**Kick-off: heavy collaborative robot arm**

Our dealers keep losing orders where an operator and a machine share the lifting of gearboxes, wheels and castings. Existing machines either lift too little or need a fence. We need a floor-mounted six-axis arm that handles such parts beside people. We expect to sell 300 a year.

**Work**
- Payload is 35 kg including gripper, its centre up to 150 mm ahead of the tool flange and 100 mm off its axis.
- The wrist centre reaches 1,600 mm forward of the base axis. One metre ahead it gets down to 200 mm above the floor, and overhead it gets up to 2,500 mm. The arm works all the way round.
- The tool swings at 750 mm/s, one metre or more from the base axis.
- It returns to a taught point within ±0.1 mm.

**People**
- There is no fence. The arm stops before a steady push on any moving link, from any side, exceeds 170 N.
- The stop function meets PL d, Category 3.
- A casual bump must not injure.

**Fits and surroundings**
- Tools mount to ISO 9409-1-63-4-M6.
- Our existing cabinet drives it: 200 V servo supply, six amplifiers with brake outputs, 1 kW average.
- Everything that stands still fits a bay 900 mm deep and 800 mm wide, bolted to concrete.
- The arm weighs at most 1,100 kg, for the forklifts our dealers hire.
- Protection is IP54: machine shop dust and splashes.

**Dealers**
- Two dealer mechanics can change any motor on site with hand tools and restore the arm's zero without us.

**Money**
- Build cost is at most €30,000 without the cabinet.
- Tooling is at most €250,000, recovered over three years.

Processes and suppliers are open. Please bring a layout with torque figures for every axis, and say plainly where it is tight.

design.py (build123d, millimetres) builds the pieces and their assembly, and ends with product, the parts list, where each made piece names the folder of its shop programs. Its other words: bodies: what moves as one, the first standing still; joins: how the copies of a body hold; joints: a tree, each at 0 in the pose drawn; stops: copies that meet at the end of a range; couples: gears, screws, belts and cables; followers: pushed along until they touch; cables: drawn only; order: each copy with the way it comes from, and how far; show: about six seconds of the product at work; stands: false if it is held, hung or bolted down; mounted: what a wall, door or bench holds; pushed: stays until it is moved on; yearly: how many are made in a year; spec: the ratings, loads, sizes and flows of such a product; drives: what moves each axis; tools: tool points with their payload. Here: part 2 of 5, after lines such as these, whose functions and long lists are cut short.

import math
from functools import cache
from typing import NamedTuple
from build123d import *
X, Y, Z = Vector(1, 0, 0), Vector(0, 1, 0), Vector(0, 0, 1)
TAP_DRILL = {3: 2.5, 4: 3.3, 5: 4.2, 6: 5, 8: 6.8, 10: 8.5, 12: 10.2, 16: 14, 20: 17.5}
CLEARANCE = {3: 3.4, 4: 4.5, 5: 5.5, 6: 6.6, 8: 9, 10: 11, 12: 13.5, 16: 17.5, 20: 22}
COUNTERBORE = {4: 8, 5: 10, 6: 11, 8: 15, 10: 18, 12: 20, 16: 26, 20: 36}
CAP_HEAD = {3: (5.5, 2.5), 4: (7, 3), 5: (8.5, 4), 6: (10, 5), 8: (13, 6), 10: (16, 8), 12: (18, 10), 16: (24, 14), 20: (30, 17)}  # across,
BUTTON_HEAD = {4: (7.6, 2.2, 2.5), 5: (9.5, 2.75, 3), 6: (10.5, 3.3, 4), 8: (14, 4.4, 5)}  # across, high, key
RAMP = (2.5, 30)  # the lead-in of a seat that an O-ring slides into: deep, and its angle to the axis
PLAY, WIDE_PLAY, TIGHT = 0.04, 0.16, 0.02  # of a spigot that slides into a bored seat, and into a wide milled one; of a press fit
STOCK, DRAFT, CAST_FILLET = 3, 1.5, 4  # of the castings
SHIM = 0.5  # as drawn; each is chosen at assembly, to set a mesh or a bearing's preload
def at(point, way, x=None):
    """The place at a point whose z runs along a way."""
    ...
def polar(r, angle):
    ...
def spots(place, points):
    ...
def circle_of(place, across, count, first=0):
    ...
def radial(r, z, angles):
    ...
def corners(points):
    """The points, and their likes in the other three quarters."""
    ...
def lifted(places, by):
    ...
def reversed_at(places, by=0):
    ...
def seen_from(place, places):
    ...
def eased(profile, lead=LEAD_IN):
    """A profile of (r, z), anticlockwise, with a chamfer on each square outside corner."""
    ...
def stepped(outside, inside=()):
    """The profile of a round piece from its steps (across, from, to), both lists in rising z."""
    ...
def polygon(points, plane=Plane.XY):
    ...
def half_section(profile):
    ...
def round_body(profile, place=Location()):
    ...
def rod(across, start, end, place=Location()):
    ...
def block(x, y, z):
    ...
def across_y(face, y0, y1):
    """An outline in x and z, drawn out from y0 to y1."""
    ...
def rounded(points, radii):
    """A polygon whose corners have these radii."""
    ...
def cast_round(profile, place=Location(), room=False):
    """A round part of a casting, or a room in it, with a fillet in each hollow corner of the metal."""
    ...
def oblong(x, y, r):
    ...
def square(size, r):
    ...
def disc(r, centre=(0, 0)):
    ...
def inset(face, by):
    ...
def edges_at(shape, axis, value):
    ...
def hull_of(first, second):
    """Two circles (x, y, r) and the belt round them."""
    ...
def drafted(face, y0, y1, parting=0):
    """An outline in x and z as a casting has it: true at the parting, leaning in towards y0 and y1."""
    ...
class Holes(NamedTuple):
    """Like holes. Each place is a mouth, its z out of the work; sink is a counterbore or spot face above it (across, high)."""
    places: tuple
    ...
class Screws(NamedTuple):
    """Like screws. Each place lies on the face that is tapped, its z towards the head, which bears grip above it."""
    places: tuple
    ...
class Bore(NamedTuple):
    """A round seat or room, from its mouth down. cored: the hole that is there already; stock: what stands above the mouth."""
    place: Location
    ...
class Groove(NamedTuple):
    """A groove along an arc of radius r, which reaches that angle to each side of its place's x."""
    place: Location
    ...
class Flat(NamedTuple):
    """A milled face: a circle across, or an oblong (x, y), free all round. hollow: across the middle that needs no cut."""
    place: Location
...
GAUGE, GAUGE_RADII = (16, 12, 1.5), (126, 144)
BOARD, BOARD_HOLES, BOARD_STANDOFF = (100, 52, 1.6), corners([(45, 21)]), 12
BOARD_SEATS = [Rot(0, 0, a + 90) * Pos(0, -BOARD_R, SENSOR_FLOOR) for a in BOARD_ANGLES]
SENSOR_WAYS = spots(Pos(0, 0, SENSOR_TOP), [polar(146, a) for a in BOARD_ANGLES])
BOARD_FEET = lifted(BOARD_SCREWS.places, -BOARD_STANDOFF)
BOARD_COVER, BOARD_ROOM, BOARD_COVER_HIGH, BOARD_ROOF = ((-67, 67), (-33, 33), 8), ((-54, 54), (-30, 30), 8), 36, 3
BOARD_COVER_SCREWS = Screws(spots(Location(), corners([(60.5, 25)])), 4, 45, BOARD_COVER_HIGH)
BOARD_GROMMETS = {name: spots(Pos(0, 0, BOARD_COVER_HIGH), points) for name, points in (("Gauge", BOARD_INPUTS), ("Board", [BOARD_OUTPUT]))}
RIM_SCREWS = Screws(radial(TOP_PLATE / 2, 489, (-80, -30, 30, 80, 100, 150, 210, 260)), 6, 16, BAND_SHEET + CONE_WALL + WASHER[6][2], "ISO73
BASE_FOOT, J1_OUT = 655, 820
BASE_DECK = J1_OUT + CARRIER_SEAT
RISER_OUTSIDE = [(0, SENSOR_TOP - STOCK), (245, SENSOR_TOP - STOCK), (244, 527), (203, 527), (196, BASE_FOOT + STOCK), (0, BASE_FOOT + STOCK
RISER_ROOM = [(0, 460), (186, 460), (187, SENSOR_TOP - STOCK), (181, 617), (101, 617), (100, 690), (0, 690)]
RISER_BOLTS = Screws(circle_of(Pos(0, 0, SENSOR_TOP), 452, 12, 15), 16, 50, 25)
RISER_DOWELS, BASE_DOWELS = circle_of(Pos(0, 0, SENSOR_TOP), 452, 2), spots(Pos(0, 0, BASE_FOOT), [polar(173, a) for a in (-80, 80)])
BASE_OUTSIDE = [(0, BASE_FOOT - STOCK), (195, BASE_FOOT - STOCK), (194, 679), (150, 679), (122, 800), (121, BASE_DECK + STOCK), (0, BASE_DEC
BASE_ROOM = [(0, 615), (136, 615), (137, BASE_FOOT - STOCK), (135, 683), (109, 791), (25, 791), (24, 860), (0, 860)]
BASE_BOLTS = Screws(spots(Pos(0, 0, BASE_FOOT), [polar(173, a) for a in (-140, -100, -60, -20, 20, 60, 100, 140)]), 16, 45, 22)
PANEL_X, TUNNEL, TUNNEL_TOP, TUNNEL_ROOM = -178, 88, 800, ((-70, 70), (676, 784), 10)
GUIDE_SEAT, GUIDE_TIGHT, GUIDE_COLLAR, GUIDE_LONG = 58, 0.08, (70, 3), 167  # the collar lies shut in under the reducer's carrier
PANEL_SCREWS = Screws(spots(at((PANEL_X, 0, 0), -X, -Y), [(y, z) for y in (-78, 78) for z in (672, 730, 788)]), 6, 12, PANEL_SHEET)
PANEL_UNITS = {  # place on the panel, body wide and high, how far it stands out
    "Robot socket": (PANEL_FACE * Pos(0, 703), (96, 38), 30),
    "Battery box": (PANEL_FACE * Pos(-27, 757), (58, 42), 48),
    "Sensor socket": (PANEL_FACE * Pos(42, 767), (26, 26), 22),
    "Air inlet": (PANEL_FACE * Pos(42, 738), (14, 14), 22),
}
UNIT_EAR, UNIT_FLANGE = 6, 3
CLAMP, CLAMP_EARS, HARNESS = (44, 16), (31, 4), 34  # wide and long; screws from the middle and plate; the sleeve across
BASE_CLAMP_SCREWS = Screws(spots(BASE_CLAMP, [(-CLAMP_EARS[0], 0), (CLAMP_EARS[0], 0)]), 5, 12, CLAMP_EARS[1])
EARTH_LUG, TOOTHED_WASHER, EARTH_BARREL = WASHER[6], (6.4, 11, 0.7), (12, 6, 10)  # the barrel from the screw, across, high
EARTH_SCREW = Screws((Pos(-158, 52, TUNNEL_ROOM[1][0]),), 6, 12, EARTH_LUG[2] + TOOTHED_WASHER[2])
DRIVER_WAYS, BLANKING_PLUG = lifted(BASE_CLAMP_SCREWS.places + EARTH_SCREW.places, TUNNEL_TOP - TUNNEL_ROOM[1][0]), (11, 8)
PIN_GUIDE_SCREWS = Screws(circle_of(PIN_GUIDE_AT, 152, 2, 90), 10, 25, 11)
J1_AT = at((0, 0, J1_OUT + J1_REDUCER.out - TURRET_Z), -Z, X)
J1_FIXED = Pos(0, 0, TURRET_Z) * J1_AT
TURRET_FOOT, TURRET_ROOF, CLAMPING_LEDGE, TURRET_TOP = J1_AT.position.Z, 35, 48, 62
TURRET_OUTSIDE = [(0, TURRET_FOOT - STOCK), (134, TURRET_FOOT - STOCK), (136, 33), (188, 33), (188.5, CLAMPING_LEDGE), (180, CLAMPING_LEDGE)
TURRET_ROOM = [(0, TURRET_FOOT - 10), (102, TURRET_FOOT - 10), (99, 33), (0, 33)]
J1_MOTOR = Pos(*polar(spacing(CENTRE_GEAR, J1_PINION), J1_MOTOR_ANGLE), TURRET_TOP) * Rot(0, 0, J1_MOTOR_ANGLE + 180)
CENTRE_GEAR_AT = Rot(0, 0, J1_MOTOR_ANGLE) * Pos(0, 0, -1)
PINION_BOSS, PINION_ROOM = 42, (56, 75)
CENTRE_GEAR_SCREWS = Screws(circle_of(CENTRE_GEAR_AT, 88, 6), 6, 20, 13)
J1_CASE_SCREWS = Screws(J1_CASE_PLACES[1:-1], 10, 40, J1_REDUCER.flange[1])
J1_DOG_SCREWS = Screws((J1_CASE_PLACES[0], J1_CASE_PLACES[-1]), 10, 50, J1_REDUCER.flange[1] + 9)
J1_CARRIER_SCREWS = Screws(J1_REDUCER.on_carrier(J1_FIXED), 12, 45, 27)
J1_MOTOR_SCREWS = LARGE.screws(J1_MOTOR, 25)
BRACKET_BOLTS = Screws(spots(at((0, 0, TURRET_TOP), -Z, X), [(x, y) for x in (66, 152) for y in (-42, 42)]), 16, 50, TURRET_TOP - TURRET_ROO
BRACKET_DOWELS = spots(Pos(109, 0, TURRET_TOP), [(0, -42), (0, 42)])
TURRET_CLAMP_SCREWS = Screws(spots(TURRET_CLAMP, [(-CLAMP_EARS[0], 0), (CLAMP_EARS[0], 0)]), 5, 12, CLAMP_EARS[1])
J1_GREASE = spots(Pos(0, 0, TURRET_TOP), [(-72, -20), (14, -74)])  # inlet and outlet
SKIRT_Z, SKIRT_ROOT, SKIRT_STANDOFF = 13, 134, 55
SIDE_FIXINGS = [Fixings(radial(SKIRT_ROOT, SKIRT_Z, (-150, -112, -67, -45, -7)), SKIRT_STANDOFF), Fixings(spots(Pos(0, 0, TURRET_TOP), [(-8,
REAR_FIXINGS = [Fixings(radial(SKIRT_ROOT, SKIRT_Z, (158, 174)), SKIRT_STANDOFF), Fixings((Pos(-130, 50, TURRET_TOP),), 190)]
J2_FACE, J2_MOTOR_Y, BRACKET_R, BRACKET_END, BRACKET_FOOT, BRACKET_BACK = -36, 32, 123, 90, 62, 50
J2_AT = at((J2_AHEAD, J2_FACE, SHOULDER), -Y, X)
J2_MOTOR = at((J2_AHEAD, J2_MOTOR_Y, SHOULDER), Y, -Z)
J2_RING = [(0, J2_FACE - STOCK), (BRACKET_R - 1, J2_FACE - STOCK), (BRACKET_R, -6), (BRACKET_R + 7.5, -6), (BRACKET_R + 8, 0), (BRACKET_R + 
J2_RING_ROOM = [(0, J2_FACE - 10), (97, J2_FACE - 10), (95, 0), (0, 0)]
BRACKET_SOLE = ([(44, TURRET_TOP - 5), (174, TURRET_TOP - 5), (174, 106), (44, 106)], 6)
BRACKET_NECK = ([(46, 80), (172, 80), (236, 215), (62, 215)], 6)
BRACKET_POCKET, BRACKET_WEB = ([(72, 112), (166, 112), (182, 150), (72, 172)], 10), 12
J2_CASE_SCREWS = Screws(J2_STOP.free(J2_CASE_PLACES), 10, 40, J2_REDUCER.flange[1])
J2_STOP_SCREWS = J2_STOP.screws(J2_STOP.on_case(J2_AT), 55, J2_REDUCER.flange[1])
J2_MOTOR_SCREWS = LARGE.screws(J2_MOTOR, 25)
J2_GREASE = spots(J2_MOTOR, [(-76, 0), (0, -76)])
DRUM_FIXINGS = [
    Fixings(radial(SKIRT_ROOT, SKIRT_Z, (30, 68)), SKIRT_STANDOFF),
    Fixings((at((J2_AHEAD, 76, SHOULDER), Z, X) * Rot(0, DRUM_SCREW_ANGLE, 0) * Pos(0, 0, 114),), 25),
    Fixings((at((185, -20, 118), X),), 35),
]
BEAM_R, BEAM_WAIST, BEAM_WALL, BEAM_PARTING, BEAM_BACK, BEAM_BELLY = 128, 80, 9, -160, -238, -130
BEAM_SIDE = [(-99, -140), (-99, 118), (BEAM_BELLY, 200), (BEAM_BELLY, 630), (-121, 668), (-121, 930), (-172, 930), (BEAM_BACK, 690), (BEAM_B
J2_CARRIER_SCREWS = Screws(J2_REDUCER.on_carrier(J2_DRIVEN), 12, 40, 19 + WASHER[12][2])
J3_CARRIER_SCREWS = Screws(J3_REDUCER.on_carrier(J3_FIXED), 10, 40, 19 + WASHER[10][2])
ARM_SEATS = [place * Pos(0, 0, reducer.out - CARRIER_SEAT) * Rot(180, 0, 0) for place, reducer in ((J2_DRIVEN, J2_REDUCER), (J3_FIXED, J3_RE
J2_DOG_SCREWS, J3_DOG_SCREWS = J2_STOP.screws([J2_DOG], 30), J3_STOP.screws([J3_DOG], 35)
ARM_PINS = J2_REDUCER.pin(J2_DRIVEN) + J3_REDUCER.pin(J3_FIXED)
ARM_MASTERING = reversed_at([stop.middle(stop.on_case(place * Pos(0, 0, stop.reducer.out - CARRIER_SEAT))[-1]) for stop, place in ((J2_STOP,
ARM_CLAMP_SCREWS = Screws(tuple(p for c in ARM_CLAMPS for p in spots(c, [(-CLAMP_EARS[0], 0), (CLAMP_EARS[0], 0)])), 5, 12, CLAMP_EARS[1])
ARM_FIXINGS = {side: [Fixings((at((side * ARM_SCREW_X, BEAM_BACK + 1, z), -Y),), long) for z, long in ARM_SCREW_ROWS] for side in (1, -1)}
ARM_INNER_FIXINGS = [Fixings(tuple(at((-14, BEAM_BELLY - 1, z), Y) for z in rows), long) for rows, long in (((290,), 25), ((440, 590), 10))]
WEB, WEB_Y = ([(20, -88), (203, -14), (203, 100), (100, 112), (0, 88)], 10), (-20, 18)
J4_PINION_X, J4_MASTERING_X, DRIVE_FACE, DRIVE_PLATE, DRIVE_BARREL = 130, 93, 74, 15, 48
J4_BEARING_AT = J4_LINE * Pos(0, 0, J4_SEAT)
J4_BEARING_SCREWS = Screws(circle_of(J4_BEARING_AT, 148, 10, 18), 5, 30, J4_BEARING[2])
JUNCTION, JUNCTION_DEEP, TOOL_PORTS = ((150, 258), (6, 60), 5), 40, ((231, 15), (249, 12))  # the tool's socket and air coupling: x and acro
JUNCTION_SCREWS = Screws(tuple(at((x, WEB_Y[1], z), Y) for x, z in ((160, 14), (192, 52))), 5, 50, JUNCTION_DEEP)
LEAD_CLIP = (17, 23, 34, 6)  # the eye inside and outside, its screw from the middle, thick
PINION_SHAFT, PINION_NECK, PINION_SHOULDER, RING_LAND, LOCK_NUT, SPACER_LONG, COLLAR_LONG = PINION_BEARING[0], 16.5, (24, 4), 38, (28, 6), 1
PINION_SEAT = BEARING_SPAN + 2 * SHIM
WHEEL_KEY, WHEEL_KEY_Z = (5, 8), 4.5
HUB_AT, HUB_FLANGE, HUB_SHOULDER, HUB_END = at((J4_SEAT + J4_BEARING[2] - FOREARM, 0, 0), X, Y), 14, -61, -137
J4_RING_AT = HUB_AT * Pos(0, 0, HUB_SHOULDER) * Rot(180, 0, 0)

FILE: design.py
J4_RING_SEAT, J4_RING_CIRCLE = J4_RING_AT * Pos(0, 0, -SHIM), 64
J4_RING_SCREWS, J4_RING_DOWELS = Screws(circle_of(J4_RING_SEAT, J4_RING_CIRCLE, 8), 5, 16, SHIM + HYPOID_WEB), circle_of(J4_RING_SEAT, J4_RING_CIRCLE, 2, 22.5)
HUB_SCREWS = Screws(circle_of(HUB_AT * Rot(180, 0, 0), 97, 10), 5, 30, J4_BEARING[2])
FOREARM_ROOT = HUB_AT * Pos(0, 0, HUB_FLANGE) * Rot(180, 0, 0)
FOREARM_SCREWS = Screws(circle_of(FOREARM_ROOT, 108, 10, 18), 6, 20, 7)
CHEEK_BACK, RETAINER_BACK, GEAR_CASE_BACK, GEAR_CASE = -112, -120, -155, ((-104, 104), (-72, 72), 20)
TUBE_ROWS = [(-615, 44, 44, 40), (-560, 44, 44, 40), (-420, 72, 60, 40), (-300, 105, 72, 30), (-146, 105, 72, 30)]  # x, half width, half height, corner
TUBE_ROOM = [(-680, 37, 37, 33), (-560, 37, 37, 33), (-420, 66, 54, 34), (-300, 99, 66, 24), (-198, 99, 66, 24), (-176, 99, 50, 12), (-98, 99, 50, 12)]
TUBE_FLANGE = [(0, 6), (0, -19), (62, -17), (62, 3.5)]
GEAR_CASE_SCREWS = Screws(spots(at((GEAR_CASE_BACK, 0, 0), X, Y), [(y, z) for y in (-30, 0, 30) for z in (-61, 61)]), 8, 60, CHEEK_BACK - GEAR_CASE_BACK)
FOREARM_CLIP = Fixings((at((GEAR_CASE_BACK, 30, -LEAD_CLIP[2]), -X, Z),), 150)
GEAR_CASE_DOWELS = spots(at((GEAR_CASE_BACK, 0, 0), X, Y), [(-69, -61), (69, 61)])
HAND_HOLE_AT, HAND_HOLE, HAND_LID, HAND_LID_SHEET = Pos(-234, 18, 75), 80, 108, 2  # over the plugs of J5 and J6
HAND_LID_SCREWS = Screws(spots(HAND_HOLE_AT, corners([(47, 47)])), 4, 10, HAND_LID_SHEET, "ISO7380")

# ---------------------------------------------------------------- wrist; the right cheek drives J5, the left one leads the cable to the J6 motor

CHEEK_Y, CHEEK_R, CHEEK_ROOM, CHEEK_FLOOR, CHEEK_RECESS, PINION_Y = (44, 98), 70, 123, 62, (102, 9), 71
WRIST_SPACING, WRIST_LEAN, SPUR_ROOM = spacing(WRIST_WHEEL, WRIST_PINION), 35, 25
WRIST_SHAFT = at((CHEEK_BACK + PINION_SEAT - SHIM, -PINION_Y, HYPOID_OFFSET), -X, -Z) * Rot(0, 0, -WRIST_LEAN)  # its x points to the motor
PINION_MOUTH = WRIST_SHAFT * Pos(0, 0, PINION_SEAT - SHIM)
WRIST_MOTOR = PINION_MOUTH * Pos(WRIST_SPACING, 0, CHEEK_BACK - GEAR_CASE_BACK) * Rot(0, 0, WRIST_LEAN - 90)
WRIST_MOTOR_SCREWS = SMALL.screws(WRIST_MOTOR, 16)
both = lambda places: tuple(side * p for side in SIDES for p in places)
CHEEK_SCREWS = Screws(spots(at((CHEEK_BACK, 0, 0), -X, -Y), [(y, z) for y in (52, 90) for z in (-61, 61)]), 6, 50, 36)
CHEEK_DOWELS = spots(at((CHEEK_BACK, 0, 0), -X, -Y), [(PINION_Y, -61), (89, -22)])
CHEEK_DOWEL = (6, 24, 15)  # across, long, and out of the cheek: it reaches through the retainer into the gear case
J5_GREASE = (Pos(RETAINER_BACK - SPUR_ROOM / 2, -PINION_Y, GEAR_CASE[1][1]), at((-8, -78, -CHEEK_R), -Z))
LEAD_Y, LEAD_WAY = 78, 24
WRIST_SOCKET_AT, WRIST_SOCKET = at((GEAR_CASE_BACK, LEAD_Y, 0), -X, Z), (-20, 18)
WRIST_SOCKET_SCREWS = Screws(circle_of(WRIST_SOCKET_AT, LEAD_WAY + 2 * UNIT_EAR, 2), 4, 12, UNIT_FLANGE)
LID_AT = at((0, -CHEEK_Y[1], 0), -Y, X)
LID = stepped([(CHEEK_ROOM - WIDE_PLAY, -5, 0), (2 * CHEEK_R, 0, 4), (98, 4, 6)])
LID_SCREWS = Screws(circle_of(LID_AT, 132, 6, 30), 4, 12, 4, "ISO7380")
HOUSING_X, HOUSING_WIDE, HOUSING_HIGH, MOTOR_ROOM, PLUG_SLOT = (-36, 44), 41, 50, 64, 24
TRUNNION_AT, TRUNNION_PILOT, TRUNNION_FLANGE, TRUNNION_CIRCLE = at((0, -HOUSING_WIDE, 0), -Y, X), (56, 3), (98, 10), 82
J5_BEARING_Z, RING_SEAT, RING_PILOT = CHEEK_Y[0] + CHEEK_RECESS[1] - HOUSING_WIDE, 78.5, 24
DRIVE_FLANGE, DRIVE_RECESS, DRIVE_FLOOR = 8, 6.5, 65.5  # on the right, where the wider bearing lies between the trunnion's flange and the pinion
RELIEF_ENDS, RELIEF_WIDE = (-41, -23), 14  # a slot in that floor, under the pinion's head
J5_DRIVE_BEARING_Z = CHEEK_Y[0] + DRIVE_RECESS - HOUSING_WIDE
J5_SHOULDERS, J5_DRIVE_SHOULDERS, J6_TRUNNION_END = (56, 60), (62, 74), 21  # across the trunnion's shoulder, and inside the cheek's


def trunnion_steps(flange, bearing, seat, shoulder, end):
    """Pilot, flange, shoulder, the bearing's seat, and a slimmer end that the bearing slips over."""
    bore, _, wide, _ = bearing
    return [(TRUNNION_PILOT[0] - PLAY, -TRUNNION_PILOT[1], 0), (TRUNNION_FLANGE[0], 0, flange), (shoulder, flange, seat - SHIM), (bore + TIGHT, seat - SHIM, seat + wide), (bore - 1, seat + wide, end)]


J5_TRUNNION = stepped([*trunnion_steps(DRIVE_FLANGE, J5_DRIVE_BEARING, J5_DRIVE_BEARING_Z, J5_DRIVE_SHOULDERS[0], RING_SEAT - HOUSING_WIDE), (RING_PILOT - PLAY, RING_SEAT - HOUSING_WIDE, 45)], [(14, -TRUNNION_PILOT[1], 45)])
J6_TRUNNION = stepped(trunnion_steps(TRUNNION_FLANGE[1], J5_BEARING, J5_BEARING_Z, J5_SHOULDERS[0], J6_TRUNNION_END), [(GROMMETS["Trunnion"][1], -TRUNNION_PILOT[1], J6_TRUNNION_END)])
TRUNNION_SCREWS = Screws(spots(TRUNNION_AT, corners([polar(TRUNNION_CIRCLE / 2, 65)])), 6, 16, 4)
DRIVE_TRUNNION_SCREWS = TRUNNION_SCREWS._replace(standard="ISO7380")  # their low heads lie sunk beside the bearing
TRUNNION_DOWELS = circle_of(TRUNNION_AT, TRUNNION_CIRCLE, 2, 90)  # on the left the first is J5's stop pin, and the second hole is for mastering
J5_PIN, J5_PIN_AT = (8, 26, 17), [SIDES[1] * TRUNNION_DOWELS[0]]  # hardened: across, long, and out of the housing
CHEEK_INSIDE = at((0, -CHEEK_Y[0], 0), Y, X)
J5_STOP = Groove(CHEEK_INSIDE * Pos(0, 0, -CHEEK_RECESS[1]) * Rot(0, 0, -90), TRUNNION_CIRCLE / 2, RANGE["J5"][1] + 2, J5_PIN[0] + 2, 5.5)  # met 3 degrees past each end of the range
WRIST_RING_AT = at((0, -RING_SEAT - SHIM, 0), -Y, X)
WRIST_RING_SEAT, WRIST_RING_CIRCLE = WRIST_RING_AT * Pos(0, 0, -SHIM), 42
WRIST_RING_PLACES = circle_of(WRIST_RING_SEAT, WRIST_RING_CIRCLE, 10)
WRIST_RING_SCREWS, WRIST_RING_DOWELS = Screws(WRIST_RING_PLACES[1:5] + WRIST_RING_PLACES[6:], 6, 16, SHIM + HYPOID_WEB), WRIST_RING_PLACES[::5]
SPINDLE_AT, J6_WALL = at((0, 0, 0), X, Y), 14
J6_AT, J6_MOTOR = SPINDLE_AT * Pos(0, 0, HOUSING_X[1]), at((HOUSING_X[1] - J6_WALL, 0, 0), -X, Y)
J6_MOTOR_SCREWS = TINY.screws(J6_MOTOR, 16)
J6_CASE_SCREWS = Screws(circle_of(J6_AT, J6_REDUCER.case_bolts[0], J6_REDUCER.case_bolts[2], 22.5), 5, 40, J6_REDUCER.flange[1])
J6_CARRIER_SCREWS, J6_OUT = Screws(J6_REDUCER.on_carrier(J6_AT), 4, 16, 8), HOUSING_X[1] + J6_REDUCER.out
# The tool flange is to ISO 9409-1-63-4-M6: it centres a tool on 80 h8 outside or on 40 H7 inside.
TOOL_CIRCLE, TOOL_LAND, TOOL_RECESS, TOOL_COLLAR = 63, 80 - TIGHT, 40, 84
TOOL_FLANGE = stepped([(TOOL_COLLAR, J6_OUT - 3, FLANGE_OUT - 8), (TOOL_LAND, FLANGE_OUT - 8, FLANGE_OUT)], [(J6_REDUCER.carrier, J6_OUT - 3, J6_OUT), (0, J6_OUT, FLANGE_OUT - 6), (TOOL_RECESS, FLANGE_OUT - 6, FLANGE_OUT)])
SHIMS = {"J4 ring": (J4_SEAL[0], 76), "Wrist ring": (RING_PILOT, 53), "J5 bearing": (J5_BEARING[0], J5_SHOULDERS[0]), "J5 drive bearing": (J5_DRIVE_BEARING[0], J5_DRIVE_SHOULDERS[0]),
         "Pinion": (RING_LAND, PINION_BEARING[1] - 0.1)}  # bore and across
GUARD_SCREWS = Screws(spots(Pos(31, 0, HOUSING_HIGH), [(0, -20), (0, 20)]), 5, 35, GUARD_SLEEVE[3])
FORE_FIXINGS = [Fixings((at((-543, -49, 0), -Y),), 30, True), Fixings((at((-197, -103, 35), -Y),), 0, True), Fixings((at((14, -104, -38), -Y),), 0, True)]


# ================================================================ standard parts and bought units

def hexagon(flats, start, end):
    return Solid.extrude(polygon([polar(flats / math.sqrt(3), 60 * k) for k in range(6)], Plane.XY.offset(start)), (0, 0, end - start))


def keyseat(width, length, across, z):
    """A parallel key lying in a shaft, on its +x side."""
    outline = Face(Wire([
        Edge.make_line((width / 2, (width - length) / 2), (width / 2, (length - width) / 2)), Edge.make_three_point_arc((width / 2, (length - width) / 2), (0, length / 2), (-width / 2, (length - width) / 2)),
        Edge.make_line((-width / 2, (length - width) / 2), (-width / 2, (width - length) / 2)), Edge.make_three_point_arc((-width / 2, (width - length) / 2), (0, -length / 2), (width / 2, (width - length) / 2))]))
    return Pocket(at((across / 2, 0, z), X, Y), outline, width - KEYWAY[width] + 0.3)


def keyway(width, bore, start, end):
    return block((0, bore / 2 + KEYWAY[width]), (-width / 2, width / 2), (start, end))


@cache
def make_screw(size, length, standard="ISO4762"):
    tip = min(0.6, 0.12 * size)
    shank = [(0, -length), (size / 2 - tip, -length), (size / 2, tip - length), (size / 2, 0)]
    if standard == "ISO4762":
        (across, key), high = CAP_HEAD[size], size
        head = [(across / 2, 0), (across / 2, 0.9 * high), (0.44 * across, high)]
    else:
        across, high, key = BUTTON_HEAD[size]
        head = [(across / 2, 0), (across / 2, 0.15 * high), (0.45 * across, 0.4 * high), (0.34 * across, high)]
    with BuildPart() as screw:
        revolve(half_section([*shank, *head, (0, high)]), Axis.Z)
        add(hexagon(key, 0.45 * high, high), mode=Mode.SUBTRACT)
    return screw.part


def make_floor_anchor():
    return make_screw(ANCHORS.size, ANCHORS.length)


@cache
def make_standoff(length, post):
    with BuildPart() as standoff:
        add([hexagon(post.flats, 0, length), rod(post.stud, -post.stud_long, 0)])
        add(rod(post.thread, length - standoff_thread(length), length), mode=Mode.SUBTRACT)
    return standoff.part


def standoff_thread(length):
    return min(length - 2, 10)


@cache
def make_ring(bore, across, wide):
    """A washer, one ring of a bearing, or a sleeve."""
    with BuildPart() as ring:
        revolve(half_section(eased(stepped([(across, 0, wide)], [(bore, 0, wide)]), min(0.3, wide / 4))), Axis.Z)
    return ring.part


@cache
def make_crush_sleeve(bore, body, flange, long):
    """It carries a screw's force through the foam, and spreads a push on the cover."""
    with BuildPart() as sleeve:
        revolve(half_section(stepped([(flange, 0, SLEEVE_FLANGE), (body, SLEEVE_FLANGE, long)], [(bore, 0, long)])), Axis.Z)
    return sleeve.part


def make_shim(bore, across, screws=None, dowels=(), place=None):
    with BuildPart() as shim:
        with BuildSketch():
            Circle(across / 2)
            Circle(bore / 2 + 0.1, mode=Mode.SUBTRACT)
            if screws:
                for places, size in ((screws.places, screws.size), (dowels, SPRING_PIN[0])):
                    with Locations([(p.position.X, p.position.Y) for p in seen_from(place, places)]):
                        Circle(CLEARANCE[size] / 2, mode=Mode.SUBTRACT)
        extrude(amount=SHIM)
    return shim.part


@cache
def make_stop_pad():
    with BuildPart() as pad:
        Box(*STOP_PAD, align=(Align.CENTER, Align.CENTER, Align.MIN))
    return pad.part


@cache
def make_earth_lug():
    (bore, across, thick), (reach, barrel, high) = EARTH_LUG, EARTH_BARREL
    with BuildPart() as lug:
        extrude(hull_of((0, 0, across / 2), (reach, 0, barrel / 2 + 0.5)), thick, dir=Z)
        add(rod(barrel, 0, high, Pos(reach, 0)))
        add(rod(bore, 0, thick), mode=Mode.SUBTRACT)
    return lug.part


def make_inner_ring(bearing):
    return make_ring(bearing[0], bearing[3], bearing[2])


def make_outer_ring(bearing):
    return make_ring(bearing[3] + 0.1, bearing[1], bearing[2])


def make_end_washer(size):
    return make_ring(CLEARANCE[size], *END_WASHER[size])


@cache
def make_lip_seal(bore, across, wide):
    r, out = bore / 2, across / 2
    with BuildPart() as seal:
        revolve(half_section([(r, 1), (r + 1.5, 1), (r + 2, wide - 2), (out - 2, wide - 2), (out - 2, 0), (out, 0), (out, wide), (r + 1, wide), (r, 3)]), Axis.Z)
    return seal.part


@cache
def make_o_ring(bore, cord):
    with BuildPart() as ring:
        Torus(bore / 2 + cord / 2, cord / 2)
    return ring.part


def o_ring_bore(reducer):
    return round(reducer.pilot[0] - 2 * O_RING_GROOVE[0], 1)


@cache
def make_dowel(across, length):
    with BuildPart() as dowel:
        revolve(half_section(eased(stepped([(across, 0, length)]), across / 10)), Axis.Z)
    return dowel.part


@cache
def make_spring_pin():
    across, length, _ = SPRING_PIN
    with BuildPart() as pin:
        revolve(half_section(eased(stepped([(across + TIGHT, 0, length)], [(SPRING_PIN_BORE, 0, length)]))), Axis.Z)
    return pin.part


@cache
def make_diamond_pin(across, length, head):
    """A round shank, and a head that touches its hole only on two lands, at +y and -y."""
    (over_lands, land), shank, slope = DIAMOND_HEAD[across], length - head, math.tan(math.radians(DIAMOND_FLANK))
    waist = (land + math.sqrt(over_lands ** 2 - land ** 2) * slope) / 2
    with BuildPart() as pin:
        revolve(half_section(eased(stepped([(across, 0, shank), (over_lands, shank, length)]), across / 10)), Axis.Z)
        with BuildSketch(Plane.XY.offset(shank)):
            Circle(across)
            Polygon((waist, 0), (0, waist / slope), (-waist, 0), (0, -waist / slope), align=None, mode=Mode.SUBTRACT)
        extrude(amount=head, mode=Mode.SUBTRACT)
    return pin.part


@cache
def make_key(width, length):
    with BuildPart() as key:
        extrude(keyseat(width, length, 0, 0).outline, width, dir=Z)
    return key.part


def key_place(width, across, z):
    seat = keyseat(width, 2 * width, across, z)
    return seat.place * Pos(0, 0, -seat.depth)


@cache
def make_nut(size, flats, high):
    with BuildPart() as nut:
        add(hexagon(flats, 0, high))
        revolve(half_section([(size / 2, 0), (flats / 2, 0), (flats, high / 2), (flats / 2, high), (size / 2, high)]), Axis.Z, mode=Mode.INTERSECT)
    return nut.part


@cache
def make_lock_nut():
    across, high = LOCK_NUT
    with BuildPart() as nut:
        add(make_ring(PINION_SHAFT, across, high))
        with PolarLocations(across / 2, 4):
            Box(4, 4, 2 * high, mode=Mode.SUBTRACT)
    return nut.part


@cache
def make_grommet(lead, hole, long):
    with BuildPart() as grommet:
        revolve(half_section(eased(stepped([(hole, -long, 0), (hole + 4, 0, 2)], [(lead, -long, 2)]))), Axis.Z)
    return grommet.part


@cache
def make_grease_nipple():
    with BuildPart() as nipple:
        revolve(half_section([(0, -5.5), (3, -5.5), (3, 3), (2.2, 4), (2.2, 6), (3.2, 7), (3.2, 8.5), (2, 10), (0, 10)]), Axis.Z)
        add(hexagon(7, 0, 3))
    return nipple.part


def motor_outline(motor, start, end, corner):
    half = motor.square / 2
    return Solid.extrude(polygon([(sx * a, sy * b) for sx, sy in ((1, 1), (-1, 1), (-1, -1), (1, -1)) for a, b in ((half, half - corner), (half - corner, half))[::sx * sy]], Plane.XY.offset(start)), (0, 0, end - start))


def motor_relief(motor):
    """How far the body's corners are cut back, for the heads of its four screws."""
    return motor.square - (motor.bolts[0] / 2 - CAP_HEAD[motor.bolts[1]][0] / 2 - 1) * math.sqrt(2)


def motor_plug(motor, which):
    """Where the power (0) or the encoder (1) cable ends, z along the cable and out of the plug."""
    out, z = (8, motor.one_plug) if motor.one_plug else ((12, 0.8 * motor.lengths[0]), (4, sum(motor.lengths) - motor.lengths[2] / 2))[which]
    return at((motor.square / 2 + out, 0, z), X)


def plugged(motor, which, root):
    """A keyed socket on the motor's side, with the harness's plug in it."""
    end, across = motor_plug(motor, which).position, (24, 16)[which] * (0.7 if motor.square < 100 else 1)
    return [block((root, end.X - 4), (-across / 2, across / 2), (end.Z - across / 2, end.Z + across / 2)), rod(across - 2, -5, 0, motor_plug(motor, which))]


@cache
def make_motor(motor):
    """The stator in its frame, with both bearings and the power plug."""
    long, journal = motor.lengths[0], motor.shaft[0] + 4
    with BuildPart() as frame:
        add([motor_outline(motor, 0, motor.flange, motor.square / 11), motor_outline(motor, motor.flange, long, motor_relief(motor)), *plugged(motor, 0, motor.square / 2 - 1)])
        revolve(half_section(eased(stepped([(motor.spigot[0] - PLAY, -motor.spigot[1], 1)]))), Axis.Z)
        add([rod(journal + 0.06, -10, long), rod(0.5 * motor.square + 1, 14, long - 10)], mode=Mode.SUBTRACT)
        add(motor.screws(Location(), 0).clear().cutters(), mode=Mode.SUBTRACT)
    return frame.part


def rotor_thread(motor):
    return Holes((Pos(0, 0, -motor.shaft[1]) * Rot(180, 0, 0),), motor.end_screw, 2.4 * motor.end_screw, "tap")


@cache
def make_rotor(motor):
    """The shaft with its magnets, brake disc and encoder disc."""
    (across, out, seat), (stator, brake, _) = motor.shaft, motor.lengths
    steps = [(across, -out, seat - out), (across + 4, seat - out, 14.2), (0.5 * motor.square, 14.2, stator - 10.2), (across + 4, stator - 10.2, stator + 4),
             (0.6 * motor.square, stator + 4, stator + 8), (10, stator + 8, stator + brake + 4), (0.45 * motor.square, stator + brake + 4, stator + brake + 6)]
    with BuildPart() as rotor:
        revolve(half_section(eased(stepped(steps), 0.3)), Axis.Z)
        add(cutters([keyseat(*motor.key, across, seat / 2 - out), rotor_thread(motor)]), mode=Mode.SUBTRACT)
    return rotor.part


@cache
def make_brake(motor):
    stator, long, _ = motor.lengths
    with BuildPart() as brake:
        add(motor_outline(motor, stator, stator + long, motor_relief(motor)))
        add([rod(0.6 * motor.square + 2, stator, stator + 8.3), rod(12, stator, stator + long)], mode=Mode.SUBTRACT)
    return brake.part


@cache
def make_encoder(motor):
    start, end, across = sum(motor.lengths[:2]), sum(motor.lengths), motor.square * (0.85 if motor is TINY else 0.7)
    with BuildPart() as encoder:
        revolve(half_section(eased(stepped([(across, start, end)]), 3)), Axis.Z)
        if not motor.one_plug:
            add(plugged(motor, 1, across / 2 - 4))
        add(rod(0.45 * motor.square + 2, start, start + 8), mode=Mode.SUBTRACT)
    return encoder.part


def carrier_threads(reducer):
    size = reducer.carrier_bolts[1]
    return Holes(reducer.on_carrier(Location()), size, 22 if size > 6 else 10, "tap")


def ring_gear_band(reducer):
    """Where the case's ring of pins stands in between the carrier's two flanges: across, from, to."""
    return reducer.carrier - 24, -reducer.pilot[1] + 10, reducer.out - 30


@cache
def make_reducer_case(reducer, bolts):
    (flange, thick), (pilot, long), (band, start, end), (deep, wide) = reducer.flange, reducer.pilot, ring_gear_band(reducer), O_RING_GROOVE
    outside = [(pilot - PLAY, -long, O_RING_AT - wide / 2), (pilot - 2 * deep, O_RING_AT - wide / 2, O_RING_AT + wide / 2), (pilot - PLAY, O_RING_AT + wide / 2, 0), (flange, 0, thick), (reducer.nose, thick, reducer.out - 6)]
    with BuildPart() as case:
        revolve(half_section(eased(stepped(outside, [(reducer.carrier + 0.04, -long, start), (band + 0.1, start, end), (reducer.carrier + 0.04, end, reducer.out - 6)]))), Axis.Z)
        add(Holes(lifted(bolts, thick), CLEARANCE[reducer.case_bolts[1]], thick, through=True).cutters(), mode=Mode.SUBTRACT)
    return case.part


@cache
def make_j6_reducer_case():
    reducer, (band, start, end) = J6_REDUCER, ring_gear_band(J6_REDUCER)
    (pilot, long), thick, bore = reducer.pilot, reducer.flange[1], reducer.carrier + 0.04
    inside = [(input_hub(TINY) + 1, -long, carrier_back(reducer) - 0.1), (bore, carrier_back(reducer) - 0.1, start), (band + 0.1, start, end), (bore, end, thick)]
    with BuildPart() as case:
        revolve(half_section(eased(stepped([(pilot - PLAY, -long, 0), (reducer.flange[0], 0, thick)], inside))), Axis.Z)
        add(J6_CASE_SCREWS.clear().within(J6_AT).cutters(), mode=Mode.SUBTRACT)
    return case.part


def carrier_back(reducer):
    return 2 if reducer is J6_REDUCER else -reducer.pilot[1] - 3


def input_band(reducer):
    """Where the input gear's teeth lie in the carrier."""
    return reducer.out - 24, reducer.out - 14


def input_hub(motor):
    return motor.shaft[0] + 10

@cache
def make_reducer_carrier(reducer, motor=None):
    """With a motor, its input gear comes in from the back; without, the input is hollow and belongs to the reducer."""
    (band, start, end), (low, high), back = ring_gear_band(reducer), input_band(reducer), carrier_back(reducer)
    outside = [(reducer.carrier - PLAY, back, start - 0.1), (band, start - 0.1, end + 0.1), (reducer.carrier - PLAY, end + 0.1, reducer.out)]
    inside = [(input_hub(motor) + 1, back, high + 1), (0, high + 1, reducer.out)] if motor else [(reducer.bore + 12.06, back, low - 0.1), (reducer.bore + 22.2, low - 0.1, high + 0.1), (reducer.bore, high + 0.1, reducer.out)]
    pin_hole = [] if reducer is J6_REDUCER else [dowel_holes(reversed_at(reducer.pin(Location())), CARRIER_PIN[0], CARRIER_PIN[2] + 1, False)]
    with BuildPart() as carrier:
        revolve(half_section(eased(stepped(outside, inside))), Axis.Z)
        add(cutters([carrier_threads(reducer), *pin_hole]), mode=Mode.SUBTRACT)
    return carrier.part


@cache
def make_reducer_input(reducer, motor, gap):
    """The input gear, bored and keywayed for a motor whose flange lies gap behind the case's. A screw draws it against the shaft's shoulder."""
    (low, high), (across, out, seat), hub, end = input_band(reducer), motor.shaft, input_hub(motor), motor.shaft[1] - gap
    inside = [(across + 0.02, end - seat, end + 1), (CLEARANCE[motor.end_screw], end + 1, end + DRAW_GRIP), (COUNTERBORE[motor.end_screw], end + DRAW_GRIP, high)]
    with BuildPart() as sun:
        revolve(half_section(eased(stepped([(hub, end - seat, low), (hub - 4, low, high)], inside), 0.3)), Axis.Z)
        add(keyway(motor.key[0], across, end - seat, end + 1), mode=Mode.SUBTRACT)
    return sun.part


@cache
def make_hollow_input():
    (low, high), bore, face = input_band(J1_REDUCER), J1_REDUCER.bore, seen_from(J1_AT, [CENTRE_GEAR_AT])[0].position.Z
    with BuildPart() as sun:
        revolve(half_section(eased(stepped([(CENTRE_GEAR.bore - PLAY, face - 6, face), (100, face, face + 7), (bore + 12, face + 7, low), (bore + 22, low, high)], [(bore, face - 6, high)]))), Axis.Z)
        add(CENTRE_GEAR_SCREWS.tapped(7).within(J1_AT).cutters(), mode=Mode.SUBTRACT)
    return sun.part


def make_hypoid_ring(bore, back, face, screws, dowels, place):
    """Its web bears on z = 0; its teeth lie at z = face, which is on the side away from its back."""
    holes = [screws.clear(), Holes(lifted(dowels, screws.grip), SPRING_PIN[0], screws.grip, "ream", True)]
    inner, outer = (d / 2 for d in HYPOID_RING)
    low, high = sorted((back, face))
    with BuildPart() as ring:
        revolve(half_section(eased([(bore / 2, 0), (inner, 0), *([(inner, low)] if low else []), (outer, low), (outer, high), (inner, high), (inner, HYPOID_WEB), (bore / 2, HYPOID_WEB)])), Axis.Z)
        add(cutters(h.within(place) for h in holes), mode=Mode.SUBTRACT)
    return ring.part


@cache
def make_j4_ring():
    return make_hypoid_ring(J4_SEAL[0] + PLAY, 0, J4_RING_AT.position.X + FOREARM - J4_PINION_X - HYPOID_HEAD[1] / 2 - 0.2, J4_RING_SCREWS, J4_RING_DOWELS, J4_RING_AT)


@cache
def make_wrist_ring():
    return make_hypoid_ring(RING_PILOT, 11, PINION_Y + HYPOID_HEAD[1] / 2 + 0.2 - RING_SEAT - SHIM, WRIST_RING_SCREWS, WRIST_RING_DOWELS, WRIST_RING_AT)


@cache
def make_hypoid_pinion(shoulder, wheel, nut):
    """Its shoulder on z = 0 lies that far from the ring's axis; the wheel and the nut begin at these heights."""
    tip, heel = (reach - shoulder for reach in HYPOID_REACH)
    shaft = stepped([(PINION_NECK, heel, -PINION_SHOULDER[1]), (PINION_SHOULDER[0], -PINION_SHOULDER[1], 0), (PINION_SHAFT, 0, nut + LOCK_NUT[1] + 1)])
    with BuildPart() as pinion:
        revolve(half_section(eased(shaft, 0.3)), Axis.Z)
        revolve(half_section([(0, tip), (HYPOID_HEAD[0] / 2, tip), (HYPOID_HEAD[1] / 2, heel), (0, heel)]), Axis.Z)
        add(keyseat(*WHEEL_KEY, PINION_SHAFT, wheel + WHEEL_KEY_Z).cutters(), mode=Mode.SUBTRACT)
    return pinion.part


@cache
def make_j4_inner_ring():
    with BuildPart() as ring:
        add(make_inner_ring(J4_BEARING))
        add(HUB_SCREWS.clear().within(HUB_AT * Pos(0, 0, -J4_BEARING[2])).cutters(), mode=Mode.SUBTRACT)
    return ring.part


@cache
def make_j4_outer_ring():
    with BuildPart() as ring:
        add(make_outer_ring(J4_BEARING))
        add(J4_BEARING_SCREWS.clear().within(J4_BEARING_AT).cutters(), mode=Mode.SUBTRACT)
    return ring.part


def flank(module, teeth, backlash, low, high, steps=5):
    """An involute of 20 degrees from radius low to high: (radius, angle from the tooth's middle)."""
    pressure, pitch = math.radians(20), module * teeth / 2
    base, involute = pitch * math.cos(pressure), lambda a: math.tan(a) - a
    half = (math.pi * module / 2 - backlash) / (2 * pitch) + involute(pressure)
    radii = [low + (high - low) * k / (steps - 1) for k in range(steps)]
    return [(r, math.degrees(half - involute(math.acos(min(base / r, 1))))) for r in radii]


@cache
def make_cable_clamp(high):
    """A plate on z = 0, and a lined eye round the harness at that height."""
    (wide, long), (ears, thick) = CLAMP, CLAMP_EARS
    with BuildPart() as clamp:
        Box(2 * ears + 14, long, thick, align=(Align.CENTER, Align.CENTER, Align.MIN))
        add([block((-8, 8), (-long / 2, long / 2), sorted((1, high))), rod(wide, -long / 2, long / 2, at((0, 0, high), Y))])
        add([rod(HARNESS + 1, -long, long, at((0, 0, high), Y)), *(rod(CLEARANCE[5], 0, thick, Pos(x, 0)) for x in (-ears, ears))], mode=Mode.SUBTRACT)
    return clamp.part


@cache
def make_lead_clip():
    bore, across, reach, thick = LEAD_CLIP
    with BuildPart() as clip:
        extrude(hull_of((0, 0, 6), (reach, 0, across / 2)), thick, dir=Z)
        add([rod(CLEARANCE[COVER_SCREW], 0, thick), rod(bore, 0, thick, Pos(reach, 0))], mode=Mode.SUBTRACT)
    return clip.part


@cache
def make_panel_unit(name):
    """A socket, the air inlet or the battery box: a body through the panel, and a flange with two ears."""
    _, (wide, high), out = PANEL_UNITS[name]
    with BuildPart() as unit:
        extrude(oblong((-wide / 2, wide / 2), (-high / 2, high / 2), 4).moved(Pos(0, 0, -12)), 12 + out)
        extrude(oblong((-wide / 2 - UNIT_EAR - 5, wide / 2 + UNIT_EAR + 5), (-high / 2 - 3, high / 2 + 3), 4), UNIT_FLANGE)
        add([rod(CLEARANCE[4], 0, UNIT_FLANGE, Pos(side * (wide / 2 + UNIT_EAR), 0)) for side in (-1, 1)], mode=Mode.SUBTRACT)
        if name == "Air inlet":
            add(rod(8, -12, out), mode=Mode.SUBTRACT)
        if "socket" in name:
            extrude(rounded([(3 - wide / 2, 3 - high / 2), (wide / 2 - 3, 3 - high / 2), (wide / 2 - 3, high / 2 - 8), (wide / 2 - 8, high / 2 - 3), (3 - wide / 2, high / 2 - 3)], 1).moved(Pos(0, 0, out - 14)), 14, mode=Mode.SUBTRACT)
    return unit.part


@cache
def make_wrist_socket():
    """It closes the lead's way through the gear case, and takes a plug on each side."""
    with BuildPart() as socket:
        revolve(half_section(eased(stepped([(LEAD_WAY - 0.5, *WRIST_SOCKET)]))), Axis.Z)
        for side in (-1, 1):
            extrude(hull_of((0, 0, LEAD_WAY / 2 + 2), (side * (LEAD_WAY / 2 + UNIT_EAR), 0, 5)), UNIT_FLANGE, dir=Z)
        add(WRIST_SOCKET_SCREWS.clear().within(WRIST_SOCKET_AT).cutters(), mode=Mode.SUBTRACT)
    return socket.part


@cache
def make_junction_block():
    with BuildPart() as junction:
        add(across_y(oblong(*JUNCTION), WEB_Y[1], WEB_Y[1] + JUNCTION_DEEP))
        for x, across in TOOL_PORTS:
            add(make_ring(across - 6, across, 11).moved(Pos(x, WEB_Y[1] + JUNCTION_DEEP / 2, JUNCTION[1][1] - 1)))
        add(JUNCTION_SCREWS.clear().cutters(), mode=Mode.SUBTRACT)
    return junction.part


@cache
def make_push_button():
    with BuildPart() as button:
        revolve(half_section(eased(stepped([(13, -30, -14), (BUTTON_THREAD, -14, 0), (BUTTON_BEZEL, 0, 10), (19, 10, 18)]), 1)), Axis.Z)
    return button.part


@cache
def make_strain_gauge():
    with BuildPart() as gauge:
        Box(*GAUGE, align=(Align.CENTER, Align.CENTER, Align.MIN))
    return gauge.part


# ================================================================ pedestal and force sensor

def dowel_holes(places, across, depth, pressed=True):
    return Holes(tuple(places), round(across - TIGHT * pressed, 2), depth, "ream")


def pressed_in(places, dowel=SEAT_DOWEL):
    """The holes in the piece that keeps the dowels."""
    return dowel_holes(places, dowel[0], dowel[1] - dowel[2])


def sprung_in(places):
    """The holes for spring pins, which bring their own interference."""
    return dowel_holes(places, SPRING_PIN[0], SPRING_PIN[1] - SPRING_PIN[2], False)


def slid_over(places):
    """The holes in the piece that is set down on them."""
    return dowel_holes(reversed_at(places), SEAT_DOWEL[0], SEAT_DOWEL[2] + 2, False)


FLOOR_PLATE_CUTS = [ANCHORS.clear()]
TOP_FLANGE_CUTS = [SENSOR_BOLTS.tapped(), SENSOR_SUNK_BOLTS.tapped(), pressed_in(FLANGE_DOWELS)]
SENSOR_PLATE_CUTS = [SENSOR_BOLTS.clear(), SENSOR_SUNK_BOLTS.clear(THICK_PLATE - SENSOR_SUNK_BOLTS.grip), RIM_BOLTS.tapped(), slid_over(FLANGE_DOWELS), pressed_in(RIM_DOWELS),
                     Holes(spots(Pos(0, 0, SENSOR_FLOOR), corners(LEG_HOLES)), 16, 25, "tap"), Holes(BOARD_FEET, 3, 7, "tap"),
                     BOARD_COVER_SCREWS._replace(places=tuple(seat * p for seat in BOARD_SEATS for p in BOARD_COVER_SCREWS.places)).tapped()]
FLEXURE_CUTS = [RIM_BOLTS.clear(), HUB_BOLTS.tapped(SPOKE[1]), slid_over(RIM_DOWELS), pressed_in(HUB_DOWELS)]
HUB_SPACER_CUTS = [HUB_BOLTS._replace(grip=HUB_SPACER).clear(), slid_over(HUB_DOWELS), pressed_in(SPACER_DOWELS)]
TOP_PLATE_CUTS = [HUB_BOLTS.clear(wall=THICK_PLATE), RISER_BOLTS.tapped(), RIM_SCREWS.tapped(), Holes(SENSOR_WAYS, 17.5, THICK_PLATE, through=True), slid_over(SPACER_DOWELS), pressed_in(RISER_DOWELS)]
BOARD_COVER_CUTS = [Pocket(Rot(180, 0, 0), oblong(*BOARD_ROOM), BOARD_COVER_HIGH - BOARD_ROOF), BOARD_COVER_SCREWS.clear(), *(Holes(places, GROMMETS[name][1], BOARD_ROOF, through=True) for name, places in BOARD_GROMMETS.items())]


def square_plate(hole):
    return Face(square(PLATE, 3).outer_wire(), [disc(hole / 2).outer_wire()])


@cache
def make_floor_plate():
    with BuildPart() as plate:
        extrude(square_plate(FLOOR_HOLE), FLOOR_PLATE, dir=Z)
        add(cutters(FLOOR_PLATE_CUTS), mode=Mode.SUBTRACT)
    return plate.part


@cache
def make_column_wall():
    """Four of them stand in a pinwheel, fillet-welded to each other and to both plates."""
    with BuildPart() as wall:
        Box(COLUMN - COLUMN_WALL, COLUMN_TOP - FLOOR_PLATE, COLUMN_WALL, align=Align.MIN)
    return wall.part


@cache
def make_top_flange():
    with BuildPart() as flange:
        extrude(square_plate(FLANGE_HOLE).moved(Pos(0, 0, COLUMN_TOP)), TOP_FLANGE, dir=Z)
        add(cutters(TOP_FLANGE_CUTS), mode=Mode.SUBTRACT)
    return flange.part


def sensor_plate_outline():
    half, (y, wide, deep) = PLATE / 2, SENSOR_NOTCH
    quarter = [(half, y - wide / 2), (half - deep, y), (half, y + wide / 2), (half, half - SENSOR_CHAMFER), (half - SENSOR_CHAMFER, half)]
    points = [(sx * a, sy * b) for sx, sy in ((1, 1), (-1, 1), (-1, -1), (1, -1)) for a, b in quarter[::sx * sy]]
    return Face(polygon(points).outer_wire(), [disc(SENSOR_HOLE / 2).outer_wire()])


@cache
def make_sensor_base_plate():
    with BuildPart() as plate:
        extrude(sensor_plate_outline().moved(Pos(0, 0, PEDESTAL_TOP)), THICK_PLATE, dir=Z)
        add(cutters(SENSOR_PLATE_CUTS), mode=Mode.SUBTRACT)
    return plate.part


def flexure_windows():
    with BuildSketch(mode=Mode.PRIVATE) as windows:
        Circle(FLEXURE_RIM[0] / 2)
        Rectangle(2 * SPOKE_END, 2 * SPOKE_END, mode=Mode.INTERSECT)
        Circle(FLEXURE_HUB / 2, mode=Mode.SUBTRACT)
        for turn in (0, 90):
            Rectangle(FLEXURE_RIM[1], SPOKE[0], rotation=turn, mode=Mode.SUBTRACT)
        fillet([v for v in windows.vertices() if Vector(v).length > 1], 12)
    return [face if face.normal_at().Z > 0 else -face for face in windows.faces()]


def leaf_slots():
    """The slots behind the four leaves, cut from below."""
    r, x, half = LEAF_SLOT / 2, SPOKE_END + LEAF[0] + LEAF_SLOT / 2, (LEAF[1] - LEAF_SLOT) / 2
    return [Pocket(Rot(0, 0, 90 * k) * at((x, 0, SPOKE_FOOT), -Z, Y), hull_of((-half, 0, r), (half, 0, r)), SPOKE[1]) for k in range(4)]


def flexure_outline(stock=0):
    return Face(disc(FLEXURE_RIM[1] / 2).outer_wire(), [disc(SENSOR_HOLE / 2).outer_wire(), *(inset(f, stock).outer_wire() for f in flexure_windows())])


@cache
def make_flexure():
    """The rim stands on the base plate, the hub carries the arm, and four gauged spokes join them."""
    with BuildPart() as flexure:
        extrude(flexure_outline().moved(Pos(0, 0, SENSOR_FLOOR)), FLEXURE_HIGH, dir=Z)
        add([rod(RIM_SEAT, SENSOR_FLOOR, SPOKE_FOOT), *cutters(leaf_slots() + FLEXURE_CUTS)], mode=Mode.SUBTRACT)
    return flexure.part


def round_plate(across):
    return Face(disc(across / 2).outer_wire(), [disc(SENSOR_HOLE / 2).outer_wire()])


@cache
def make_hub_spacer():
    with BuildPart() as spacer:
        extrude(round_plate(FLEXURE_HUB).moved(Pos(0, 0, FLEXURE_TOP)), HUB_SPACER, dir=Z)
        add(cutters(HUB_SPACER_CUTS), mode=Mode.SUBTRACT)
    return spacer.part


@cache
def make_sensor_top_plate():
    with BuildPart() as plate:
        extrude(round_plate(TOP_PLATE).moved(Pos(0, 0, SENSOR_TOP - THICK_PLATE)), THICK_PLATE, dir=Z)
        add(cutters(TOP_PLATE_CUTS), mode=Mode.SUBTRACT)
    return plate.part


@cache
def make_gauge_board():
    with BuildPart() as board:
        with BuildSketch():
            Rectangle(*BOARD[:2])
            with Locations(BOARD_HOLES):
                Circle(1.6, mode=Mode.SUBTRACT)
        extrude(amount=BOARD[2])
    return board.part


@cache
def make_board_cover():
    """It is sealed to the base plate with liquid gasket, and each lead passes a grommet."""
    with BuildPart() as cover:
        extrude(oblong(*BOARD_COVER), BOARD_COVER_HIGH)
        add(cutters(BOARD_COVER_CUTS), mode=Mode.SUBTRACT)
    return cover.part


# ================================================================ castings: each is its outside, less its cored room, less its cuts

def hollow_corners(shape, y=None):
    """The edges at which two faces meet in an inside corner; with y, those in that plane."""
    def hollow(edge):
        middle = edge.position_at(0.5)
        normals = [f.normal_at(middle) for f in shape.faces() if any(edge.is_same(e) for e in f.edges())]
        return normals[0].dot(normals[-1]) < 0.85 and shape.is_inside(middle + (normals[0] - normals[-1]).normalized() * 0.3)
    return [e for e in (shape.edges() if y is None else edges_at(shape, Y, y)) if hollow(e)]


def underside(z, size, hollow=0):
    return Flat(at((0, 0, z), -Z, X), size, hollow=hollow)


def grease_holes(places, wall):
    return [Holes(places, TAP_DRILL[GREASE_THREAD], wall, through=True), Holes(places, GREASE_THREAD, 9, "tap")]


def reducer_seat(reducer, place, cored):
    return Bore(place, reducer.pilot[0], reducer.pilot[1] + 1, True, cored, lead=RAMP)


RISER_CUTS = [underside(SENSOR_TOP, 494, 370), Flat(Pos(0, 0, BASE_FOOT), 396, hollow=196), RISER_BOLTS.clear(4), BASE_BOLTS.tapped(), slid_over(RISER_DOWELS), pressed_in(BASE_DOWELS)]


@cache
def make_riser():
    with BuildPart() as riser:
        add(cast_round(RISER_OUTSIDE))
        add(cast_round(RISER_ROOM, room=True), mode=Mode.SUBTRACT)
        add(cutters(RISER_CUTS), mode=Mode.SUBTRACT)
    return riser.part


BASE_CUTS = [
    underside(BASE_FOOT, 410, 268), Flat(Pos(0, 0, BASE_DECK), 246, hollow=46), Flat(at((PANEL_X, 0, 726), -X, -Y), (190, 160), STOCK + 3),
    Bore(Pos(0, 0, BASE_DECK), J1_REDUCER.carrier, CARRIER_SEAT, True, 48), Bore(Pos(0, 0, J1_OUT), GUIDE_COLLAR[0] + 0.4, GUIDE_COLLAR[1], cored=48),
    Bore(Pos(0, 0, J1_OUT - GUIDE_COLLAR[1]), GUIDE_SEAT, 26, True, 48),
    BASE_BOLTS.clear(4), J1_CARRIER_SCREWS.clear(4), PANEL_SCREWS.tapped(), slid_over(BASE_DOWELS), pressed_in(J1_REDUCER.pin(J1_FIXED), CARRIER_PIN),
    PIN_GUIDE_SCREWS.tapped(), mastering(radial(122, 810, [-90]), 11),
    Holes(DRIVER_WAYS, BLANKING_PLUG[0], TUNNEL_TOP - TUNNEL_ROOM[1][1], through=True),  # for drill and driver
    BASE_CLAMP_SCREWS.tapped(), EARTH_SCREW.tapped(),
]


@cache
def base_outside():
    foot, end = BASE_FOOT - STOCK, PANEL_X - STOCK - 2.5
    with BuildPart() as base:
        add(cast_round(BASE_OUTSIDE))
        extrude(oblong((end - 30, -60), (-TUNNEL - 2, TUNNEL + 2), 5).moved(Pos(0, 0, foot)), TUNNEL_TOP - foot, dir=Z, taper=1)
        add(across_y(polygon([(end - 50, foot), (end, foot), (end + 2.6, TUNNEL_TOP + 1), (end - 50, TUNNEL_TOP + 1)]), -120, 120), mode=Mode.SUBTRACT)
        fillet(hollow_corners(base.part), CAST_FILLET)
    return base.part


@cache
def base_room():
    with BuildPart() as room:
        add(cast_round(BASE_ROOM, room=True))
        extrude(oblong(*TUNNEL_ROOM).moved(Plane.YZ.offset(PANEL_X - 40).location), 160, dir=X)
    return room.part


@cache
def make_base():
    with BuildPart() as base:
        add(base_outside())
        add(base_room(), mode=Mode.SUBTRACT)
        add(cutters(BASE_CUTS), mode=Mode.SUBTRACT)
    return base.part


TURRET_CUTS = [
    underside(TURRET_FOOT, 304, 196), Flat(Pos(0, 0, TURRET_TOP), 362), reducer_seat(J1_REDUCER, J1_AT, 200),
    Bore(Pos(0, 0, TURRET_TOP), J1_SEAL[1], J1_SEAL[2], True), Bore(Pos(0, 0, TURRET_TOP - J1_SEAL[2]), 64, 22),
    *LARGE.seat(J1_MOTOR), Bore(J1_MOTOR * Pos(0, 0, -LARGE.spigot[1] - 1), PINION_ROOM[0], PINION_ROOM[1] - LARGE.spigot[1] - 1),
    J1_CASE_SCREWS.tapped(), J1_DOG_SCREWS.tapped(), mastering(radial(135, -15, [-90]), 11), J1_MOTOR_SCREWS.tapped(), BRACKET_BOLTS.clear(4), dowel_holes(BRACKET_DOWELS, 10, 13), TURRET_CLAMP_SCREWS.tapped(), *grease_holes(J1_GREASE, 30),
    *(f.tapped(spot=0 if f.length > SKIRT_STANDOFF else 4) for f in (*SIDE_FIXINGS, *REAR_FIXINGS, DRUM_FIXINGS[0])),
]


@cache
def turret_outside():
    with BuildPart() as turret:
        add(cast_round(TURRET_OUTSIDE))
        add(round_body([(0, TURRET_FOOT - STOCK), (PINION_BOSS - 2, TURRET_FOOT - STOCK), (PINION_BOSS, 40), (0, 40)], Pos(J1_MOTOR.position.X, J1_MOTOR.position.Y)))
        add(cast_round(TURRET_ROOM, room=True), mode=Mode.SUBTRACT)
        fillet(hollow_corners(turret.part), CAST_FILLET)
    return turret.part


@cache
def make_turret():
    with BuildPart() as turret:
        add(turret_outside())
        add(cutters(TURRET_CUTS), mode=Mode.SUBTRACT)
    return turret.part


BRACKET_CUTS = [
    Flat(at((109, 0, TURRET_TOP), -Z, X), (136, 130), 5), Flat(J2_AT, 2 * BRACKET_R + 2, hollow=190), reducer_seat(J2_REDUCER, J2_AT, 190),
    Bore(J2_AT * Pos(0, 0, J2_FACE), J2_REDUCER.carrier + 7, STOCK, stock=1),  # room for the carrier, and for the grease behind it
    Bore(J2_MOTOR * Pos(0, 0, STOCK + 1), 190, STOCK + 1, cored=106), *LARGE.through_seat(J2_MOTOR, J2_MOTOR_Y),
    J2_CASE_SCREWS.tapped(), J2_STOP_SCREWS.tapped(), J2_MOTOR_SCREWS.tapped(), BRACKET_BOLTS.tapped(), dowel_holes(reversed_at(BRACKET_DOWELS), 10, 13, False),
    *grease_holes(J2_GREASE, J2_MOTOR_Y + 1), DRUM_FIXINGS[1].tapped(spot=4), DRUM_FIXINGS[2].tapped(spot=12),
]

@cache
def bracket_outside():
    """The turret's upright is a casting of its own, so that a short tool reaches the J1 motor's seat"""
    ring, pocket = at((J2_AHEAD, 0, SHOULDER), Y), rounded(*BRACKET_POCKET)
    with BuildPart() as bracket:
        add([drafted(rounded(*BRACKET_SOLE), -BRACKET_FOOT, BRACKET_FOOT), drafted(rounded(*BRACKET_NECK), J2_FACE + 2, BRACKET_BACK)])
        add([drafted(pocket, -BRACKET_WEB, J2_FACE, J2_FACE), drafted(pocket, BRACKET_WEB, BRACKET_BACK + 2, BRACKET_BACK + 2)], mode=Mode.SUBTRACT)
        add(rod(2 * BRACKET_R - 12, -60, 60, ring), mode=Mode.SUBTRACT)
        add(cast_round(J2_RING, ring))
        add(cast_round(J2_RING_ROOM, ring, True), mode=Mode.SUBTRACT)
        for y in (-BRACKET_WEB, BRACKET_WEB, BRACKET_BACK):
            fillet(hollow_corners(bracket.part, y), CAST_FILLET)
    return bracket.part


@cache
def make_shoulder_bracket():
    with BuildPart() as bracket:
        add(bracket_outside())
        add(cutters(BRACKET_CUTS), mode=Mode.SUBTRACT)
    return bracket.part


def dog_bone(r, waist):
    """The upper arm seen from the side: a circle round each axis, and two hollow arcs between."""
    half = UPPER_ARM / 2
    hollow = (half ** 2 / (r - waist) - r - waist) / 2
    x, z = ((waist + hollow) * r / (r + hollow), half * r / (r + hollow))
    points = [(x, z), (waist, half), (x, UPPER_ARM - z), (0, UPPER_ARM + r), (-x, UPPER_ARM - z), (-waist, half), (-x, z), (0, -r), (x, z)]
    return Face(Wire([Edge.make_three_point_arc(*points[k:k + 3]) for k in range(0, 8, 2)]))


def across_x(face, half=300):
    """An outline in y and z, drawn out to both sides."""
    return Solid.extrude(face.moved(Plane.YZ.offset(-half).location), (2 * half, 0, 0))


def flank_edges(beam):
    """Where the beam's two flanks meet its back and its belly."""
    flats = [f for f in beam.faces().filter_by(GeomType.PLANE) if abs(f.normal_at().X) < 1e-6]
    return [e for e in beam.edges() if sum(e.is_same(o) for f in flats for o in f.edges()) == 1]


UPPER_ARM_CUTS = [
    *(Flat(seat, (270, 270)) for seat in ARM_SEATS), Bore(ARM_SEATS[0], J2_REDUCER.carrier, CARRIER_SEAT, True), Bore(ARM_SEATS[1], J3_REDUCER.carrier, CARRIER_SEAT, True),
    J2_CARRIER_SCREWS.under_washers(3), J3_CARRIER_SCREWS.under_washers(3), pressed_in(ARM_PINS, CARRIER_PIN), mastering(ARM_MASTERING, 25, True),
    J2_DOG_SCREWS.tapped(), J3_DOG_SCREWS.tapped(), ARM_CLAMP_SCREWS.tapped(BEAM_WALL),
    *(f.tapped(BEAM_WALL - 1, 2) for f in (*ARM_FIXINGS[1], *ARM_FIXINGS[-1], *ARM_INNER_FIXINGS)),
]


@cache
def beam_outside():
    with BuildPart() as beam:
        add(drafted(dog_bone(BEAM_R, BEAM_WAIST), BEAM_BACK - 5, -90, BEAM_PARTING))
        add(across_x(polygon(BEAM_SIDE)), mode=Mode.INTERSECT)
        fillet([e for e in flank_edges(beam) if e.center().Y < BEAM_PARTING], 2 * CAST_FILLET)
    return beam.part
